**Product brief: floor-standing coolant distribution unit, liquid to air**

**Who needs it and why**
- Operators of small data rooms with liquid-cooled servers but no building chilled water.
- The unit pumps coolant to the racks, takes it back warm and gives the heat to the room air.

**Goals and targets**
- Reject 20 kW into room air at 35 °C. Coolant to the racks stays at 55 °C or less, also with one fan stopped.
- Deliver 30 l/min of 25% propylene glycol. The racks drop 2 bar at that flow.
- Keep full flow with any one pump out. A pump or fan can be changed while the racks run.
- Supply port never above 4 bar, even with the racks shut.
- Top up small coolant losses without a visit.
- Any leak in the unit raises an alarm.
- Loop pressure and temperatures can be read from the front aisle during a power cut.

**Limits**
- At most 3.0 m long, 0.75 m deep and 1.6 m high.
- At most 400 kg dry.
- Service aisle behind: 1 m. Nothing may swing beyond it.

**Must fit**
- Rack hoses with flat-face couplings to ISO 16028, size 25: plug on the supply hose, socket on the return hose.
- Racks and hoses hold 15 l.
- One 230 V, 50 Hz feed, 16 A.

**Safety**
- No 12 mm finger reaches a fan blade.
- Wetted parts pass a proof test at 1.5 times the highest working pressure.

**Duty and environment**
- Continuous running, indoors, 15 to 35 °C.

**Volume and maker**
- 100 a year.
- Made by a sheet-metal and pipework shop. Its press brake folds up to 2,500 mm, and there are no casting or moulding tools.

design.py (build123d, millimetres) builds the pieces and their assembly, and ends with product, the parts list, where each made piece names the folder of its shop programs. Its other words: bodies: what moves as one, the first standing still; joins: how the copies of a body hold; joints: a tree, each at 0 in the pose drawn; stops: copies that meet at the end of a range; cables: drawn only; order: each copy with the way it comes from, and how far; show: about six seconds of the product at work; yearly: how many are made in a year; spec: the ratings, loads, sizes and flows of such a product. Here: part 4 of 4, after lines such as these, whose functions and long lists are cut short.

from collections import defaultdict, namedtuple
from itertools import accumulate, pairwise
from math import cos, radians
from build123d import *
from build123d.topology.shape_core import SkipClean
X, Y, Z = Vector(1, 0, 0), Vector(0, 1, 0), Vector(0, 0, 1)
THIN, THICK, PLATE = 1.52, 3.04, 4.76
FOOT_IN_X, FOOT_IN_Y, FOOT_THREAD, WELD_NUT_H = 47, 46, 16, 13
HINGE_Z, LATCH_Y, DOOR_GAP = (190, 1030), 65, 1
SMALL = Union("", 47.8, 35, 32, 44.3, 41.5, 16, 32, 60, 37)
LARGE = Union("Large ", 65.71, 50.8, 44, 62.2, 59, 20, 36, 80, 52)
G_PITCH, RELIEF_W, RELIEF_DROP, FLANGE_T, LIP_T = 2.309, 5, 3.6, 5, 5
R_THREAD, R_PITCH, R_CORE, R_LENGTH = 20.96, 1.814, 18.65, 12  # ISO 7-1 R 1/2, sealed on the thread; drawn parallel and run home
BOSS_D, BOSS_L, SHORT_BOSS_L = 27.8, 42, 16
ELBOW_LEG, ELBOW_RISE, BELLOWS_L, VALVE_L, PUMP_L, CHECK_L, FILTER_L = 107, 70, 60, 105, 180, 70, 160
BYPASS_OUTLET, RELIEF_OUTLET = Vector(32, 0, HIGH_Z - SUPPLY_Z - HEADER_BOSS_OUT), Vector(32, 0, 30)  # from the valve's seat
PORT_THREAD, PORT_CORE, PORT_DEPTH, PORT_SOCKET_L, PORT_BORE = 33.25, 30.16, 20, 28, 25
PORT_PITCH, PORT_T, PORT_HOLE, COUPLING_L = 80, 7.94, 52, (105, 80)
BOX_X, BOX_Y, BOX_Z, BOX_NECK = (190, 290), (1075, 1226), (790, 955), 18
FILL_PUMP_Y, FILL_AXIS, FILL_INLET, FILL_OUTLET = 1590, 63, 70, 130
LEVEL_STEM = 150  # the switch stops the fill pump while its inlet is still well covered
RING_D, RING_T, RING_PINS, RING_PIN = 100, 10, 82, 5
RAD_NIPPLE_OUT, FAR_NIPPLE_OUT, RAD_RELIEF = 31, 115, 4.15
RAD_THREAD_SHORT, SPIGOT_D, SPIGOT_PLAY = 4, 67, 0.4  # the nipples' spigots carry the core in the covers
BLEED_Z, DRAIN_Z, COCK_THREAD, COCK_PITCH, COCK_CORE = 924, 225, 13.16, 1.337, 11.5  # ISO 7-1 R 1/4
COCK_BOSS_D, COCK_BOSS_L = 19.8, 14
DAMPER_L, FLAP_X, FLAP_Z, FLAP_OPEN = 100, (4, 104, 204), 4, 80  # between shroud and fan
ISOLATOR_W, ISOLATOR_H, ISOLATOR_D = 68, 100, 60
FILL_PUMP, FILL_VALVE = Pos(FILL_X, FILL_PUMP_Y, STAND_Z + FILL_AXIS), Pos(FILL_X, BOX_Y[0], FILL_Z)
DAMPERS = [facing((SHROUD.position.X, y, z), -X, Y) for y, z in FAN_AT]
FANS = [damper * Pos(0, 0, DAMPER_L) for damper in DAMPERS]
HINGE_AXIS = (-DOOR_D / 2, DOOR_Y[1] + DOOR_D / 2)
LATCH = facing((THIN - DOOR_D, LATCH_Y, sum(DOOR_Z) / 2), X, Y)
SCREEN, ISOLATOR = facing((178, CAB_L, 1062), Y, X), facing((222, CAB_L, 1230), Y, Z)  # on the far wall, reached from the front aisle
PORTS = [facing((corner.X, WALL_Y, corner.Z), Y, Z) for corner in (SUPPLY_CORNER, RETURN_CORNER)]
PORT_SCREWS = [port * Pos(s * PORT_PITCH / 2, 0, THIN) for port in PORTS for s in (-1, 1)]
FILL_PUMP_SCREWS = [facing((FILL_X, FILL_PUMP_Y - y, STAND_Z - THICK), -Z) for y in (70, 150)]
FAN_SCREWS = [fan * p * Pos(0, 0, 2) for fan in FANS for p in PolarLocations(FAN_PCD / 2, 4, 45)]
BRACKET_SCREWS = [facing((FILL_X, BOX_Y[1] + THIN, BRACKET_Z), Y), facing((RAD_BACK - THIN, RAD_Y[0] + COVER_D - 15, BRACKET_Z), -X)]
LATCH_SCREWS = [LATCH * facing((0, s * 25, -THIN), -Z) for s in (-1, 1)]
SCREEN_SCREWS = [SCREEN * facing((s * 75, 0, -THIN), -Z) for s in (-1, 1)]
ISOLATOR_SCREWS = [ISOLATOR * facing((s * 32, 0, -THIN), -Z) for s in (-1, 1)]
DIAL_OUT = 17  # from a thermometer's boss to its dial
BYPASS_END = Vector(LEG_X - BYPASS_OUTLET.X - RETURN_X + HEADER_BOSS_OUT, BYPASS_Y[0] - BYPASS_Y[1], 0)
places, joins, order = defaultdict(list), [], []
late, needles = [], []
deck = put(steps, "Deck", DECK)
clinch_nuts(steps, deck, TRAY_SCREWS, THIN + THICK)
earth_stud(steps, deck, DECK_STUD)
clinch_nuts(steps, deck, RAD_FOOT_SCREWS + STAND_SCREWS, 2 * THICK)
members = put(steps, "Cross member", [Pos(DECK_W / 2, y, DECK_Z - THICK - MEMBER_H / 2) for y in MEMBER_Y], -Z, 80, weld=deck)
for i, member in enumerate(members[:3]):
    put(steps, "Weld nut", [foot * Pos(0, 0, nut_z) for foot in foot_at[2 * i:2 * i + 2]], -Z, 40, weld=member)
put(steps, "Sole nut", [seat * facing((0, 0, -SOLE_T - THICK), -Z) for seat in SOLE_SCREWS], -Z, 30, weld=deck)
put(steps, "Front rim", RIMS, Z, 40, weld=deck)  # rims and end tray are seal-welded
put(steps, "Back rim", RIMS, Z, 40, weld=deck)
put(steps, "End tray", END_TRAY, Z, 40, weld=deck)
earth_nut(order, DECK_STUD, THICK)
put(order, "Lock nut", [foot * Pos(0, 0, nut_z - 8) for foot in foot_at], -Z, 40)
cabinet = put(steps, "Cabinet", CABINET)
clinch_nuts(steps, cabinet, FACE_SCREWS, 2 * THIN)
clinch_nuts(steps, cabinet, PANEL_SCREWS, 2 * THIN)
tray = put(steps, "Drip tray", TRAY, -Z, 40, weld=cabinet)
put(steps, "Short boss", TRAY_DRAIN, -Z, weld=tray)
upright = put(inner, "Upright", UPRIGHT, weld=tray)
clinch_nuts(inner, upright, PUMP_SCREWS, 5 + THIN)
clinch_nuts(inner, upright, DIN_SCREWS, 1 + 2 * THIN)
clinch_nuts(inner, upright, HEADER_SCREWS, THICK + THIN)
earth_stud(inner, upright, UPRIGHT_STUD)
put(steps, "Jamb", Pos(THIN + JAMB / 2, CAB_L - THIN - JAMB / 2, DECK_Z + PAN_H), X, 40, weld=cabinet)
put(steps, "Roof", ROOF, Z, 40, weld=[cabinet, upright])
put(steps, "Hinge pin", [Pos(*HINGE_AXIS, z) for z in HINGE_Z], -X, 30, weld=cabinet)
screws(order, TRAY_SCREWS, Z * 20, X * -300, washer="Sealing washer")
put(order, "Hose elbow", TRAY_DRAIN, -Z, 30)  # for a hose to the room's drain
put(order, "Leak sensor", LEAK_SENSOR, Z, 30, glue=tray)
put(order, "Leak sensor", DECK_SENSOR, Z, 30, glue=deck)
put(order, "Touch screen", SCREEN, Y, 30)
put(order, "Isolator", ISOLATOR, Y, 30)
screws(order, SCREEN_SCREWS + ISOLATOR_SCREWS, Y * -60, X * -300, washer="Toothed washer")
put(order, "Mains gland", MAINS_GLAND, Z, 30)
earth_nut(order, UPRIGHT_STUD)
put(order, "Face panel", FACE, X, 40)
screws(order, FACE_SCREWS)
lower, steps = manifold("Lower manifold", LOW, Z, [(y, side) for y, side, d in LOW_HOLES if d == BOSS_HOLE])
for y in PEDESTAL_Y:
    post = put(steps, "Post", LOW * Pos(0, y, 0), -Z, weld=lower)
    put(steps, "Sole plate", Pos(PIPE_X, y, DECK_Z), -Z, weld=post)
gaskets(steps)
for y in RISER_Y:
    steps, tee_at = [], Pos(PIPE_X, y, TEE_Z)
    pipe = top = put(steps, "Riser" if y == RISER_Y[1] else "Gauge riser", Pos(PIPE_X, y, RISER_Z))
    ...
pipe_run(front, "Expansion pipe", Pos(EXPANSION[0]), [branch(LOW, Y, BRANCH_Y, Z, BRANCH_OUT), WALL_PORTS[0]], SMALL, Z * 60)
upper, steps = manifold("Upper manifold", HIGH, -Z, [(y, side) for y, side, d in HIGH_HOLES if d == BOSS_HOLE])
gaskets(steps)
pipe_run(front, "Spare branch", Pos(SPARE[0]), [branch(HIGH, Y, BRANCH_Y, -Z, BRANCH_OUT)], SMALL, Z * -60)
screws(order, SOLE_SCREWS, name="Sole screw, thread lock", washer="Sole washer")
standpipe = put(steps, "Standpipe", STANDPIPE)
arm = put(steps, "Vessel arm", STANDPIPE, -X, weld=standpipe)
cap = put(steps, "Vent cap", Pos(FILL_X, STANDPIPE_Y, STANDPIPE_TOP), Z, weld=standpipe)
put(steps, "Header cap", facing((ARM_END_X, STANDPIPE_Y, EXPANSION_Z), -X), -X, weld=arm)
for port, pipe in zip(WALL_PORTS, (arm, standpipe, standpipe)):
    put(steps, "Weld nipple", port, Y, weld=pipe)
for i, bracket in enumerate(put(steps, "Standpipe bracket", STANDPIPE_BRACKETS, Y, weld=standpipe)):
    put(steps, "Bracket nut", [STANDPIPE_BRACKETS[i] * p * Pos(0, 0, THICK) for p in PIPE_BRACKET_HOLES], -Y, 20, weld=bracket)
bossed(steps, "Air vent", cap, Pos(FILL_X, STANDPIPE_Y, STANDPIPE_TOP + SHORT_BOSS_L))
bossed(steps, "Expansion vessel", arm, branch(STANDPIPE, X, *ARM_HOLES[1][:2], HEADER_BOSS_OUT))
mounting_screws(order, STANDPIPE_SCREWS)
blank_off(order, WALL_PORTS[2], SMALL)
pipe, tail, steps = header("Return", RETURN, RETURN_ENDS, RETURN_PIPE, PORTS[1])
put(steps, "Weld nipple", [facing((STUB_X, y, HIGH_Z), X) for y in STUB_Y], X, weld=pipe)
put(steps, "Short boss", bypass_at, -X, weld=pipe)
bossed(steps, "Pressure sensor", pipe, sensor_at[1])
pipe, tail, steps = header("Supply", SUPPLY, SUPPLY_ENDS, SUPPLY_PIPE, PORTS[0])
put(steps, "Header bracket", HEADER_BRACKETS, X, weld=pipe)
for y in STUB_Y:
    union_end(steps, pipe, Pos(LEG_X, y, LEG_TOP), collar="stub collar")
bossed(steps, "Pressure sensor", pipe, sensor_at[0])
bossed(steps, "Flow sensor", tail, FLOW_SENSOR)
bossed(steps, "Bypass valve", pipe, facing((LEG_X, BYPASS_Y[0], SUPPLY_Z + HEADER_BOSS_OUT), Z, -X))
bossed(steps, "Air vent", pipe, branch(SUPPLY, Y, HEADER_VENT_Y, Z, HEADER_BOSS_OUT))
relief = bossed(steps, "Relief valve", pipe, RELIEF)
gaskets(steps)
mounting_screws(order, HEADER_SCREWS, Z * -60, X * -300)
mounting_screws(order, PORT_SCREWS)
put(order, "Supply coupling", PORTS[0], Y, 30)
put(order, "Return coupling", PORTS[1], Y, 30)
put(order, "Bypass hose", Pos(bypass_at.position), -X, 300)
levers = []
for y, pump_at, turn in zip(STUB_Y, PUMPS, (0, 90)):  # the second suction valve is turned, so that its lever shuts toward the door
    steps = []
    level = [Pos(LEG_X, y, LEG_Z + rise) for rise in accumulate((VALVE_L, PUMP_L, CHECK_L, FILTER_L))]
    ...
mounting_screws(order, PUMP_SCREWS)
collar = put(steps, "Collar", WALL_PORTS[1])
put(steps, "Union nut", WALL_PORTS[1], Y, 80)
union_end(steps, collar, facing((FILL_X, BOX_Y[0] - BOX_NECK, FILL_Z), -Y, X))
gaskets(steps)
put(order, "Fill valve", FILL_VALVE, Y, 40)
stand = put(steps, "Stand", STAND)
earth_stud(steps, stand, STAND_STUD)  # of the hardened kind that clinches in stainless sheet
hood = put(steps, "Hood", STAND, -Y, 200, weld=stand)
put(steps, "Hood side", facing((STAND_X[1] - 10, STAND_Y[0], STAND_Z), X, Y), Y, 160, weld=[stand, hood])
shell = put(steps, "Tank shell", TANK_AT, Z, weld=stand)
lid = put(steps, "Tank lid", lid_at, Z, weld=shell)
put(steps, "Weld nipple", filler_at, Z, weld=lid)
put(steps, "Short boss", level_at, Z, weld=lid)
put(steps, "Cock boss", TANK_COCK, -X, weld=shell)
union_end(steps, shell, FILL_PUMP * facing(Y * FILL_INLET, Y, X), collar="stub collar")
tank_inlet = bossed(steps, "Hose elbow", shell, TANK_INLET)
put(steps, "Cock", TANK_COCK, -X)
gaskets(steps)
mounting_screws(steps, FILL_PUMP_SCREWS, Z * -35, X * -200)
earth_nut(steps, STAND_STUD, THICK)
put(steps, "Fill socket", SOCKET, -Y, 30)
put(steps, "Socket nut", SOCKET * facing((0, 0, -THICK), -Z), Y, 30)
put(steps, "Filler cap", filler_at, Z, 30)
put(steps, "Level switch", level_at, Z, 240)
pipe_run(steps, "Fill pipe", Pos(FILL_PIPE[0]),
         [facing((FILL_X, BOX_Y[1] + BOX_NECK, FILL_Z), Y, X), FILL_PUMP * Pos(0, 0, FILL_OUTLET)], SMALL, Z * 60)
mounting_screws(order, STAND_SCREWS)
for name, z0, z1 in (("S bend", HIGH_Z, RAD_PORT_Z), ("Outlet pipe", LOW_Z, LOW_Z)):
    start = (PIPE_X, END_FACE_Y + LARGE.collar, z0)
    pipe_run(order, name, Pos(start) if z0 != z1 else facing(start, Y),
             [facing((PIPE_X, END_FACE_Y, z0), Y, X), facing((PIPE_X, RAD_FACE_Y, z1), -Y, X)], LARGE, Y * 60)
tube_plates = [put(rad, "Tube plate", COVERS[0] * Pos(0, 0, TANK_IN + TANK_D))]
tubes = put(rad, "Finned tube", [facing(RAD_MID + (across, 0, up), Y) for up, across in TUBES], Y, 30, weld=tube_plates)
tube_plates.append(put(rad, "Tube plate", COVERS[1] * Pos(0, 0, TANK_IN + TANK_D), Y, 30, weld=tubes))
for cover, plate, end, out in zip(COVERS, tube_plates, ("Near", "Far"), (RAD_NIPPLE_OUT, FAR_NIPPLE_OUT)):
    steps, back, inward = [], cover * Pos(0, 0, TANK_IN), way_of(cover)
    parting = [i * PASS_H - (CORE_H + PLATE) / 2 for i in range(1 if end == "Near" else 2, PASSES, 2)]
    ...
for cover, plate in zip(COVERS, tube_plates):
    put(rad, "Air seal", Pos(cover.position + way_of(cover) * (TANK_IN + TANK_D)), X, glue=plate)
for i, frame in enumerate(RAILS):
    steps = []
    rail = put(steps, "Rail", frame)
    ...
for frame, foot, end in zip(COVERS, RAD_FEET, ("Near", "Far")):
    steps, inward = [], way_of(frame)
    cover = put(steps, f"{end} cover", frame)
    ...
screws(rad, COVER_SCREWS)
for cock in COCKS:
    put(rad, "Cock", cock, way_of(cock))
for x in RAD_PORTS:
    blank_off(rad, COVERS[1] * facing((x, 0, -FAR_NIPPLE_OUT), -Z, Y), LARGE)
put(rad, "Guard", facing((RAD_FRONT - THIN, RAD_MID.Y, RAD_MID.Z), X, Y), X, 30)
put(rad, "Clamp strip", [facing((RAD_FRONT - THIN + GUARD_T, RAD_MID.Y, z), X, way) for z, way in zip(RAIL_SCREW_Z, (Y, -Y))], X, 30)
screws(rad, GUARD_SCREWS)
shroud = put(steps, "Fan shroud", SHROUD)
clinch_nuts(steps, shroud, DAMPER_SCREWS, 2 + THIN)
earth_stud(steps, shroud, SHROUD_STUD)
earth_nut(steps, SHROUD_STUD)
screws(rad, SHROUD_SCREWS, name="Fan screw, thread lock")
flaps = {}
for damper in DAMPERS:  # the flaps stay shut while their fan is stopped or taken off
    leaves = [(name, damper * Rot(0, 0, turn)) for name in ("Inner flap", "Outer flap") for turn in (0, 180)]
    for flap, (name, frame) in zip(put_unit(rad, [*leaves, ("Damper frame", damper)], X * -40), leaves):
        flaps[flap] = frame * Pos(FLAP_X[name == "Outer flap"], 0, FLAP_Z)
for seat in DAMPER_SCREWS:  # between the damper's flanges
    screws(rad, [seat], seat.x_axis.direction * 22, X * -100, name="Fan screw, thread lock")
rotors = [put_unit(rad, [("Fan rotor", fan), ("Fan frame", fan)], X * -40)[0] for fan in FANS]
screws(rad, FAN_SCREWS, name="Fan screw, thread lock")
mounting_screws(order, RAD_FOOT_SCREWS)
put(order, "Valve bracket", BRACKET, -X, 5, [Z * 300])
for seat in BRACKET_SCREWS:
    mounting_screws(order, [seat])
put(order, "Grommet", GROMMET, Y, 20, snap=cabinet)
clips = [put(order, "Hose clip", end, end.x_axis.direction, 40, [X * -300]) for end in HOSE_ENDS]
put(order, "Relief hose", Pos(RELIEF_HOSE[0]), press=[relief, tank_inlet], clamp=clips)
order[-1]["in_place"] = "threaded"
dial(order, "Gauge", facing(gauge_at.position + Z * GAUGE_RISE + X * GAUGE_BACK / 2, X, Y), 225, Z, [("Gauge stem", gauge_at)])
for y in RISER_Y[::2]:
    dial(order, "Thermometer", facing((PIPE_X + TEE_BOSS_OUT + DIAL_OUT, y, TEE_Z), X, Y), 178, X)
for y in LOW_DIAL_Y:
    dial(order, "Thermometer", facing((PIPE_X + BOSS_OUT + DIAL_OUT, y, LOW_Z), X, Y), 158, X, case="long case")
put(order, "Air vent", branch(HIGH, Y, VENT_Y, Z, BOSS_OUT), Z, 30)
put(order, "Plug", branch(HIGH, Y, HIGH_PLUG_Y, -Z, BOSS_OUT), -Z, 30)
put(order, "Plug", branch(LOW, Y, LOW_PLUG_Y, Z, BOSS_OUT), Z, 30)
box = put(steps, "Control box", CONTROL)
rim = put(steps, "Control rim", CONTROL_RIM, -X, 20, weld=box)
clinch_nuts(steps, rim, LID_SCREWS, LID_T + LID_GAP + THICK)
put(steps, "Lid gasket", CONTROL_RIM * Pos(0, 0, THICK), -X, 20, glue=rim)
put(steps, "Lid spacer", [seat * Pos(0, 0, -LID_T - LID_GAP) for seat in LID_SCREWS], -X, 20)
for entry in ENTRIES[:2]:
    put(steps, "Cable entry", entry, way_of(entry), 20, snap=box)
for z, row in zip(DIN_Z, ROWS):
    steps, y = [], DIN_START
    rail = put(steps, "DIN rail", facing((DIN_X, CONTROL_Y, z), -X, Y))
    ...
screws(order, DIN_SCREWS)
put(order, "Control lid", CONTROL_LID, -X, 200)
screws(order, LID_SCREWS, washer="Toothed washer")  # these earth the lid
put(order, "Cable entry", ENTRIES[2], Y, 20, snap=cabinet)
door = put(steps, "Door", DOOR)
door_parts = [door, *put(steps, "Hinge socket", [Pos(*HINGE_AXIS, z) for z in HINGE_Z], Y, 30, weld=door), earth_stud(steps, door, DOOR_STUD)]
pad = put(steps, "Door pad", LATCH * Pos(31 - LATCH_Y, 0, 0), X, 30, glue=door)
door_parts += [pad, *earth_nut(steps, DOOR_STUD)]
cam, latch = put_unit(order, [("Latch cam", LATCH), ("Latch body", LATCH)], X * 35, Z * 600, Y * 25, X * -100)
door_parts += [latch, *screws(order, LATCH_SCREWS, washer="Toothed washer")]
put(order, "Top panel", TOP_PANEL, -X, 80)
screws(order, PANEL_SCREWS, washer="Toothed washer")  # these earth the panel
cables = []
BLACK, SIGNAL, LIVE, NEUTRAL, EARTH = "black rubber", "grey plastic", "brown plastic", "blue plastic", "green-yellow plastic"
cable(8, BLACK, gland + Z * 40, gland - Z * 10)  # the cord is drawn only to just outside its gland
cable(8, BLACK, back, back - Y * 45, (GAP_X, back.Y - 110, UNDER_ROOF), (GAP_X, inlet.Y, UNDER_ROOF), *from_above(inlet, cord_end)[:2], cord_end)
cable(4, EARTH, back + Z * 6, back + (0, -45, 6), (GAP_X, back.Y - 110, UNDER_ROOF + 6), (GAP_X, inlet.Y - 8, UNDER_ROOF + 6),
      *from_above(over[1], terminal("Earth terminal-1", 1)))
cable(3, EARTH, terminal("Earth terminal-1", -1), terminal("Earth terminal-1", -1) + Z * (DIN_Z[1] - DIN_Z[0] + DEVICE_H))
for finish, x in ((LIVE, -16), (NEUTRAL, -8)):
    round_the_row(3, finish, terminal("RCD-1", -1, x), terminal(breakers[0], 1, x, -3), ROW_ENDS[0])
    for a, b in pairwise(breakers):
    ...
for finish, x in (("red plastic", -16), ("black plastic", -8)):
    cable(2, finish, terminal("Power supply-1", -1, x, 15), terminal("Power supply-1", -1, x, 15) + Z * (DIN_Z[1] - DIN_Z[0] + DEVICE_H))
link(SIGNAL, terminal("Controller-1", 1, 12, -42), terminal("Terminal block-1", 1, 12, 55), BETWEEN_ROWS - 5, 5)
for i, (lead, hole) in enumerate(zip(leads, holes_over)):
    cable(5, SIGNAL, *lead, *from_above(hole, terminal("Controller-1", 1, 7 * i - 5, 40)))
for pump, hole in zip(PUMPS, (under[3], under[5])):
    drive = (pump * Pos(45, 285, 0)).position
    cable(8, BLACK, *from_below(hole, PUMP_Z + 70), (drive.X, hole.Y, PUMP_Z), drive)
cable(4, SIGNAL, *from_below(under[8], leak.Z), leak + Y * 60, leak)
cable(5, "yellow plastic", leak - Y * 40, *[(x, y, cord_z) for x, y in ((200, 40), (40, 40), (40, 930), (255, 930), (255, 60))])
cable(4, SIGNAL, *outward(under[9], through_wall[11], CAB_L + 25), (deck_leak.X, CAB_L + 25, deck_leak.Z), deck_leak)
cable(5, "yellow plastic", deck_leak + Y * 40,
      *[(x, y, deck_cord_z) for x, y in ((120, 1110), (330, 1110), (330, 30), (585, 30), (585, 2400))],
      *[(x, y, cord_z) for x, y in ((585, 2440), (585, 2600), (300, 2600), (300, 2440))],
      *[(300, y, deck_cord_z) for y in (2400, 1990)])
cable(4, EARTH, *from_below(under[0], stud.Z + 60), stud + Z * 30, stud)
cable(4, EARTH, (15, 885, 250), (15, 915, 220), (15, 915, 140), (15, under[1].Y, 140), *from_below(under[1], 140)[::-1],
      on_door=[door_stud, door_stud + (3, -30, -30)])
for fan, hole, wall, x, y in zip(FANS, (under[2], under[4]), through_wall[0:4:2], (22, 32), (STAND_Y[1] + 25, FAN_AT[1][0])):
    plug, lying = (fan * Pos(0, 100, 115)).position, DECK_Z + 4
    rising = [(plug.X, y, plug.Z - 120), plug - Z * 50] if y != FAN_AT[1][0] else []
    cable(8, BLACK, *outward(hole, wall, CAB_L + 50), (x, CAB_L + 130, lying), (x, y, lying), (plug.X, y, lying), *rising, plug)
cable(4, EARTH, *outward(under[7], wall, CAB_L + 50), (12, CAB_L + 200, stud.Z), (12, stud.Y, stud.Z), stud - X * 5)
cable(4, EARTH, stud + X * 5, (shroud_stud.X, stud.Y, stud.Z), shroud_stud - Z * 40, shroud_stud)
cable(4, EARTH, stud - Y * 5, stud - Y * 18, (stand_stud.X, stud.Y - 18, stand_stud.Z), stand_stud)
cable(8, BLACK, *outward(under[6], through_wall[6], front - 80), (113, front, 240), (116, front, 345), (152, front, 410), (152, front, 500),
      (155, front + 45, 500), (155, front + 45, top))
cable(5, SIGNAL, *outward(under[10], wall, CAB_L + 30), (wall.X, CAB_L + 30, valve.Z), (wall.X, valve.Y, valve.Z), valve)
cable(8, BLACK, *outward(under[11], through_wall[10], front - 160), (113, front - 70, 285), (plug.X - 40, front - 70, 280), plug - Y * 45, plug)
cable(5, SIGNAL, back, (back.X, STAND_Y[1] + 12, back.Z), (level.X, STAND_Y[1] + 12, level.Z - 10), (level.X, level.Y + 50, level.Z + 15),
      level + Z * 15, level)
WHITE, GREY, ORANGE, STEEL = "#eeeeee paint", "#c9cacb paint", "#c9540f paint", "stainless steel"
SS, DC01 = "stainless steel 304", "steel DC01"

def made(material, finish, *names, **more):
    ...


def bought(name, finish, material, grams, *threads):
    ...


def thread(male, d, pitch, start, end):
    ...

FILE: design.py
def g_male(start, end, u=SMALL):
    return thread(True, u.thread, G_PITCH, start, end)


def g_female(u=SMALL):
    return thread(False, u.thread, G_PITCH, -u.grip, 0)


def m6_holes(seats, origin, start, end):
    return [thread(False, 6, 1, *((origin.inverse() * seat * Pos(0, 0, -z)).position for z in (start, end))) for seat in seats]


R_MALE = thread(True, R_THREAD, R_PITCH, 0, -R_LENGTH)
FAN = "EC axial fan 400 mm 230 V 750 W 4200 CFM 400 Pa, with guard and plug"  # alone, it draws 1650 l/s through guard, core and damper
DAMPER = "back-draught damper 400, flanged, with four sprung flaps"

VALVE = "ball valve DN32, G 1 1/2 with swivel nut, PTFE seats, Cv 90"
CHECK = "spring check valve DN32, G 1 1/2 with swivel nut, Cv 20"
FILTER = "in-line filter 50 micron, G 1 1/2 with swivel nut, bleed screw and drain cock, Cv 12"
FILL_SET = "centrifugal fill pump 230 V 180 W with drive, 25 m head"  # through it, the fill pipe stays open to the vented tank
COUPLING = "self-sealing flat-face coupling ISO 16028 size 25, {}, R 1, EPDM, Cv 14"
GAUGE, THERMOMETER = "pressure gauge 3.5 in, 0 to 6 bar, R 1/2", "bimetal thermometer 3 in, 0 to 80 C, R 1/2, stem 45 or 100"
FOOT, LATCH_UNIT = "levelling foot M16 x 80, pad 62", "quarter-turn latch, key drive"

pieces = {
    **made("mild steel S235", WHITE, "Deck", "Cross member", "Jamb"),
    **made(DC01, WHITE, "Cabinet", "Roof", "Drip tray", "Upright", "Top panel", "Door", "Near cover", "Far cover", "Rail", "Radiator foot",
           "Guard stay", "Fan shroud", "Valve bracket", "Front rim", "Back rim", "End tray"),
    **made(DC01, GREY, "Clamp strip"),
    **made(DC01, "zinc steel", "Control box", "Control rim"),  # plated, not painted, so that their screws earth them
    **made("galvanised steel DX51D", "zinc steel", "Control lid"),
    **made("foam", "black foam", "Lid gasket"),
    **made(SS, "brushed stainless steel", "Face panel"),
    **made(SS, ORANGE, "Lower manifold", "Upper manifold", "Manifold cap", "Post", "Sole plate", "Collar", "Stub collar", "Orifice collar",
           "Blank", "Large collar", "Large blank", "Riser", "Gauge riser", "Gauge tee", "Spare branch", "Dome", "Expansion pipe", "Fill pipe",
           "S bend", "Outlet pipe", "Suction elbow", "Supply header", "Return header", "Standpipe", "Vessel arm", "Header cap", "Supply pipe",
           "Return pipe", "Port plate", "Long collar", "Vent cap", "Header bracket", "Standpipe bracket"),
    **made(SS, ORANGE, "Port socket", threads=[thread(False, PORT_THREAD, G_PITCH, 0, -PORT_DEPTH)]),
    # The fittings that are welded to tank and tray take their colour
    **made(SS, ORANGE, "Branch nipple", "Weld nipple", threads=[g_male(0, -SMALL.grip - 1)]),
    **made(SS, ORANGE, "End nipple", threads=[g_male(0, -LARGE.grip - 1, LARGE)]),
    **made(SS, ORANGE, "Radiator nipple", threads=[g_male(0, RAD_THREAD_SHORT - RAD_NIPPLE_OUT, LARGE)]),
    **made(SS, ORANGE, "Far nipple", threads=[g_male(0, RAD_THREAD_SHORT - FAR_NIPPLE_OUT, LARGE)]),
    **made(SS, ORANGE, "Boss", "Short boss", threads=[thread(False, R_THREAD, R_PITCH, 0, -SHORT_BOSS_L)]),
    **made("brass C360", ORANGE, "Union nut", threads=[g_female()]),
    **made("brass C360", ORANGE, "Large union nut", threads=[g_female(LARGE)]),
    **made("brass C360", WHITE, "Port ring", threads=[thread(False, LARGE.thread, G_PITCH, 0, RING_T)]),
    **made("rubber EPDM", "black rubber", "Gasket", "Large gasket"),
    **made(SS, STEEL, "Near header", "Far header", "Tube plate", "Header plate"),
    **made(SS, STEEL, "Cock boss", threads=[thread(False, COCK_THREAD, COCK_PITCH, 0, -COCK_BOSS_L)]),
    **made(SS, GREY, "Stand", "Hood", "Hood side", "Tank shell", "Tank lid"),
    **made("aluminium 5052-H32", "#b4b4b2 paint", "Guard"),
    "Finned tube": bought("finned tube, 304 tube 12.7 x 0.7 with wound aluminium L fins 31.75, 14 to the inch", "aluminium", SS, 620),
    **dict.fromkeys(("Air seal", "Rail seal"), bought("closed-cell foam strip 35 x 15, self-adhesive", "black foam", "foam", 20)),
    "Damper frame": bought(DAMPER, "zinc steel", "galvanised steel DX51D", 2400, *m6_holes(FAN_SCREWS[:4], DAMPERS[0], 2, 10)),
    **dict.fromkeys(("Inner flap", "Outer flap"), bought(DAMPER, "aluminium", "aluminium 5052-H32", 80)),
    "Door pad": bought("closed-cell foam strip 20 x 12, self-adhesive", "black foam", "foam", 3),
    "Fan frame": bought(FAN, "black paint", DC01, 4500),
    "Fan rotor": bought(FAN, "black plastic", "PP-GF30", 1800),
    "Pump": bought("in-line canned pump G 1 1/2 x 180, 230 V 550 W with drive and plug, 30 l/min 3 bar", STEEL, SS, 9000,
                   *(g_male(s * PUMP_L / 2, s * (PUMP_L / 2 - 20)) for s in (-1, 1))),
    "Bellows": bought("tied stainless bellows DN32, weld ends 35 x 1.5, 5 each way, 16 bar, with two M6 tie rods and lock nuts", STEEL, SS, 670),
    "Valve body": bought(VALVE, STEEL, SS, 750, g_male(VALVE_L, VALVE_L - 20)),
    "Valve lever": bought(VALVE, STEEL, SS, 350),
    "Check valve": bought(CHECK, STEEL, SS, 350, g_male(CHECK_L, CHECK_L - 20)),
    "Filter": bought(FILTER, STEEL, SS, 2000, g_male(FILTER_L, FILTER_L - 20)),
    **{f"{name} nut": bought(unit, STEEL, SS, 260, g_female()) for name, unit in (("Valve", VALVE), ("Check", CHECK), ("Filter", FILTER))},
    **{f"{side} coupling": bought(COUPLING.format(half), STEEL, SS, grams, thread(True, PORT_THREAD, G_PITCH, 0, 2 - PORT_DEPTH))
       for side, half, grams in (("Supply", "socket", 1100), ("Return", "plug", 600))},
    "Bypass valve": bought("differential bypass valve, set to 2.3 bar, R 1/2 x Rp 1/2, Cv 3", STEEL, SS, 450, R_MALE,
                           thread(False, R_THREAD, R_PITCH, BYPASS_OUTLET, BYPASS_OUTLET - X * 15)),
    "Bypass hose": bought("braided EPDM hose DN13, 16 bar, with crimped swivel ends R 1/2", STEEL, "rubber EPDM", 220,
                          *(thread(True, R_THREAD, R_PITCH, end, end + X * R_LENGTH) for end in (Vector(), BYPASS_END))),

    "Expansion vessel": bought("diaphragm expansion vessel 5 l, 10 bar, R 1/2", STEEL, SS, 2200, R_MALE),
    "Relief valve": bought("relief valve 3.5 bar, R 1/2, with hose tail 13", STEEL, SS, 250, R_MALE),
    "Relief hose": bought("EPDM hose 13 x 19", "black rubber", "rubber EPDM", 430),
    "Hose elbow": bought("elbow R 1/2 with hose tail 13", STEEL, SS, 90, R_MALE),
    "Grommet": bought("rubber grommet 19 in 28", "black rubber", "rubber EPDM", 6),
    "Hose clip": bought("DIN 3017 worm-drive hose clip 12 to 22", STEEL, SS, 14),
    "Flow sensor": bought("flow and temperature sensor 24 V 2 W, R 1/2", STEEL, SS, 200, R_MALE),
    "Pressure sensor": bought("pressure and temperature transmitter 24 V 0.5 W, 0 to 10 bar, R 1/2", STEEL, SS, 150, R_MALE),
    "Fill valve": bought("motorised fill valve 24 V 6 W in housing, with non-return valve, G 1 1/2", "#e6e6e6 plastic", "PPS-GF40", 1600,
                         g_male(-Y * BOX_NECK, (0, 0, 0)), g_male(Y * (BOX_Y[1] - BOX_Y[0] + BOX_NECK), Y * (BOX_Y[1] - BOX_Y[0])),
                         *m6_holes(BRACKET_SCREWS[:1], FILL_VALVE, THIN, 18)),
    "Fill pump": bought(FILL_SET, STEEL, SS, 6000, g_male(Y * FILL_INLET, Y * (FILL_INLET - 20)), g_male(FILL_OUTLET, FILL_OUTLET - 20),
                        *m6_holes(FILL_PUMP_SCREWS, FILL_PUMP, THICK, 18)),
    "Fill drive": bought(FILL_SET, "#a9aaab plastic", "PC-ABS V0", 900),
    "Fill socket": bought("panel cable coupler IP67", "black plastic", "PA6 V0", 40, thread(True, 20, 1.5, 0, -10)),
    "Socket nut": bought("gland lock nut M20 x 1.5", "black plastic", "PA6", 4, thread(False, 20, 1.5, 0, 5)),
    "Filler cap": bought("vented filler cap G 1 1/2", "black plastic", "PP", 30, g_female()),
    "Level switch": bought(f"float level switch 24 V, R 1/2, stem {LEVEL_STEM}", STEEL, SS, 120, R_MALE),
    "Leak sensor": bought("leak sensor 24 V 0.5 W with sensing cord, self-adhesive", "black plastic", "ABS V0", 40),
    "Gauge case": bought(GAUGE, STEEL, SS, 200),
    "Gauge stem": bought(GAUGE, "brass", "phosphor bronze", 90, R_MALE),
    "Gauge dial": bought(GAUGE, "white paint", "aluminium 5052-H32", 15),
    "Gauge needle": bought(GAUGE, "black paint", "aluminium 5052-H32", 1),
    "Gauge window": bought(GAUGE, "clear", "PC", 14),
    **dict.fromkeys(("Thermometer case", "Thermometer long case"),
                    bought(THERMOMETER, STEEL, SS, 140, thread(True, R_THREAD, R_PITCH, -DIAL_OUT, -DIAL_OUT - R_LENGTH))),
    "Thermometer dial": bought(THERMOMETER, "white paint", "aluminium 5052-H32", 10),
    "Thermometer needle": bought(THERMOMETER, "black paint", "aluminium 5052-H32", 1),
    "Thermometer window": bought(THERMOMETER, "clear", "PC", 10),
    "Air vent": bought("automatic air vent R 1/2, bronze", "brass", "phosphor bronze", 220, R_MALE),
    "Plug": bought("socket plug R 1/2", ORANGE, SS, 50, R_MALE),
    "Cock": bought("bleed and drain cock R 1/4", STEEL, SS, 45, thread(True, COCK_THREAD, COCK_PITCH, 0, -10)),
    "DIN rail": bought("DIN rail 35 x 7.5 x 300", "zinc steel", "galvanised steel DX51D", 100),
    "Isolator": bought("enclosed rotary isolator IP65, lockable, two poles and earth terminal, 230 V 20 A, with rear gland",
                       "light grey plastic", "PC V0", 260, *m6_holes(ISOLATOR_SCREWS, ISOLATOR, THIN, 16),
                       thread(False, 16, 1.5, *((ISOLATOR_H / 2 - z, 0, ISOLATOR_D / 2) for z in (0, 10)))),
    "Earth terminal": bought("DIN earth terminal 4 mm2", EARTH, "PA6 V0", 20),
    "RCD": bought("residual-current breaker, two poles, 230 V 25 A, 300 mA, selective, type F", "light grey plastic", "PA6 V0", 190),
    "Breaker": bought("circuit breaker with residual-current trip (RCBO), live and neutral, 230 V C6, 30 mA, type F",
                      "light grey plastic", "PA6 V0", 110),
    "Power supply": bought("DIN power supply 230 V to 24 V 60 W", "dark grey plastic", "PC V0", 200),
    "Controller": bought("programmable controller 24 V 8 W", "dark grey plastic", "PC V0", 350),
    "Terminal block": bought("terminal block, 26 ways with earth, 230 V 32 A", "grey plastic", "PA6 V0", 250),
    "Cable entry": bought("membrane grommet plate IP65 with cord grips, 12 cables of 3 to 8", "black rubber", "rubber EPDM", 40),
    "Mains gland": {"bought": "GLAND M16"},
    "Touch screen": bought("touch screen 7 in, IP65, 24 V 7 W", "black plastic", "PC-ABS V0", 600, *m6_holes(SCREEN_SCREWS, SCREEN, THIN, 16)),
    "Hinge pin": bought("weld-on lift-off hinge 80, pin half", WHITE, "mild steel S235", 55),
    "Hinge socket": bought("weld-on lift-off hinge 80, socket half", WHITE, "mild steel S235", 35),

    "Latch body": bought(LATCH_UNIT, STEEL, SS, 90, *m6_holes(LATCH_SCREWS, LATCH, THIN, 13.5)),
    "Latch cam": bought(LATCH_UNIT, STEEL, SS, 50),
    "Foot pad": bought(FOOT, "black plastic", "PA6-GF30", 60),
    "Foot stud": bought(FOOT, "zinc steel", "mild steel S235", 130, thread(True, FOOT_THREAD, 2, 100, 37)),
    "Weld nut": bought("DIN 929 weld nut M16", WHITE, "mild steel S235", 28, thread(False, FOOT_THREAD, 2, 0, WELD_NUT_H)),
    "Lock nut": {"bought": "ISO4035 M16"},
    "Sole screw, thread lock": {"bought": "ISO7380 M10x25", "finish": "zinc steel"},
    "Sole nut": bought("ISO 21670 flanged weld nut M10", WHITE, "mild steel S235", 20, thread(False, 10, 1.5, 0, 13)),
    "Bracket nut": bought("DIN 929 weld nut M6, A2", ORANGE, SS, 3, thread(False, 6, 1, 0, 5)),
    "Earth stud": {"bought": "STUD M6x16"},
    "Toothed washer": bought("DIN 6798 A toothed lock washer M6", "zinc steel", "spring steel", 0.4),
    "Sealing washer": bought("bonded sealing washer M6, EPDM lip", STEEL, SS, 0.5),
    "Large washer": bought("ISO 7093 large washer M6", "zinc steel", "mild steel S235", 2.8),
    "Sole washer": {"bought": "ISO7089 M10"},
    "Lid spacer": bought("spacer ring 6.4 x 10 x 2", "zinc steel", "mild steel S235", 0.7),
    "Earth nut": {"bought": "ISO4032 M6"},
    "Clinch nut": {"bought": "CLINCH M6"},
    "Screw": {"bought": "ISO7380 M6x12", "finish": "zinc steel"},
    "Fan screw, thread lock": {"bought": "ISO7380 M6x12"},
    "Mounting screw, thread lock": {"bought": "ISO7380 M6x16", "finish": "zinc steel"},
}
pieces["Port plate"]["threads"] = m6_holes(PORT_SCREWS[:2], PORTS[0] * Pos(0, 0, -PORT_T), THIN, THIN + PORT_T)


def hinge(name, frame, axis, on="frame", **more):
    return {"name": name, "type": "hinge", "on": on, "moves": name, "at": frame.position, "axis": axis, **more}


FAN_JOINTS = [f"fan {i + 1}" for i in range(len(rotors))]
FLAP_JOINTS = [f"flap {i + 1}" for i in range(len(flaps))]
VALVE_JOINTS = ["suction valve 1", "discharge valve 1", "suction valve 2", "discharge valve 2"]
NEEDLE_JOINTS = ["pressure", "return temperature 1", "return temperature 2", "supply temperature 1", "supply temperature 2"]
RUNNING = dict(zip(NEEDLE_JOINTS, (70, 120, 120, 65, 65)))

product = {
    "name": "Floor-standing coolant distribution unit",
    "yearly": 100,
    "pieces": pieces,
    "bodies": {"frame": [deck], "door": door_parts, "latch": [cam],
               **{name: [rotor] for name, rotor in zip(FAN_JOINTS, rotors)},
               **{name: [flap] for name, flap in zip(FLAP_JOINTS, flaps)},
               **{name: [lever] for name, (lever, _, _) in zip(VALVE_JOINTS, levers)},
               **{name: [needle] for name, (needle, _, _) in zip(NEEDLE_JOINTS, needles)}},
    "joins": joins,
    # The door lifts off its pins only while it stands open
    "joints": [hinge("door", Pos(*HINGE_AXIS, HINGE_Z[0]), -Z, range=[0, 180], after={"latch": 90}, holds_by="hand", lifts_off=True),
               hinge("latch", LATCH, X, on="door", range=[0, 90], holds_by=[cam, latch]),
               *[hinge(name, fan, -X) for name, fan in zip(FAN_JOINTS, FANS)],
               *[hinge(name, frame, -frame.y_axis.direction, range=[0, FLAP_OPEN], holds_by="load")
                 for name, frame in zip(FLAP_JOINTS, flaps.values())],
               *[hinge(name, centre, centre.x_axis.direction, range=[0, 90], holds_by=[lever, body])
                 for name, (lever, body, centre) in zip(VALVE_JOINTS, levers)],
               *[hinge(name, frame, -X, range=[pointing - 225, pointing + 45], holds_by="load")
                 for name, (_, frame, pointing) in zip(NEEDLE_JOINTS, needles)]],
    "stops": [{"joint": "door", "at": at, "between": [piece, cabinet]} for at, piece in ((0, pad), (180, door))]
             + [{"joint": name, "at": at, "between": [lever, body]} for name, (lever, body, _) in zip(VALVE_JOINTS, levers) for at in (0, 90)],

    "cables": cables,
    "order": order,
    "show": [{"move": {**dict.fromkeys(FAN_JOINTS, 1080), **dict.fromkeys(FLAP_JOINTS, FLAP_OPEN), **RUNNING}, "seconds": 2.5, "steady": True},
             {"move": {"latch": 90, **dict.fromkeys(FAN_JOINTS, 1260)}, "seconds": 0.5, "steady": True},
             {"move": {"door": 120, **dict.fromkeys(FAN_JOINTS, 1800)}, "seconds": 1.5, "steady": True},
             {"move": {**dict.fromkeys(VALVE_JOINTS[:2], 90), **dict.fromkeys(FAN_JOINTS, 2340)}, "seconds": 1.5, "steady": True}],
    "spec": {"size": [2640, 638, 1386], "grams": 345000, "volts": 230, "watts": 2850,
             "mates": [["Supply coupling-1", "ISO 16028 size 25 socket"], ["Return coupling-1", "ISO 16028 size 25 plug"],
                       ["Far nipple-1", "G2 1/4"], ["Weld nipple-3", "G1 1/2"]],
             "loads": [{"in": name, "bar": 6.9} for name in ("Upper manifold-1", "Supply header-1")],
             # The air flow is that of one fan; with both, the supply is 11 K over the inlet
             "air": {"in": [1, 0, 0], "watts": 20000, "rise": 11, "inlet": 35},
             "loop": {"of": "PG25", "lpm": 30, "bar": 3.5, "outside_bar": 2},
             "flows": [{"of": "PG25", "bar": 3.5, "in": PORTS[1].position + Y * (COUPLING_L[1] - 2),
                        "out": PORTS[0].position + Y * (COUPLING_L[0] - 2),
                        "open": dict.fromkeys(VALVE_JOINTS, 0), "shut": dict.fromkeys(VALVE_JOINTS, 90)}]},
}
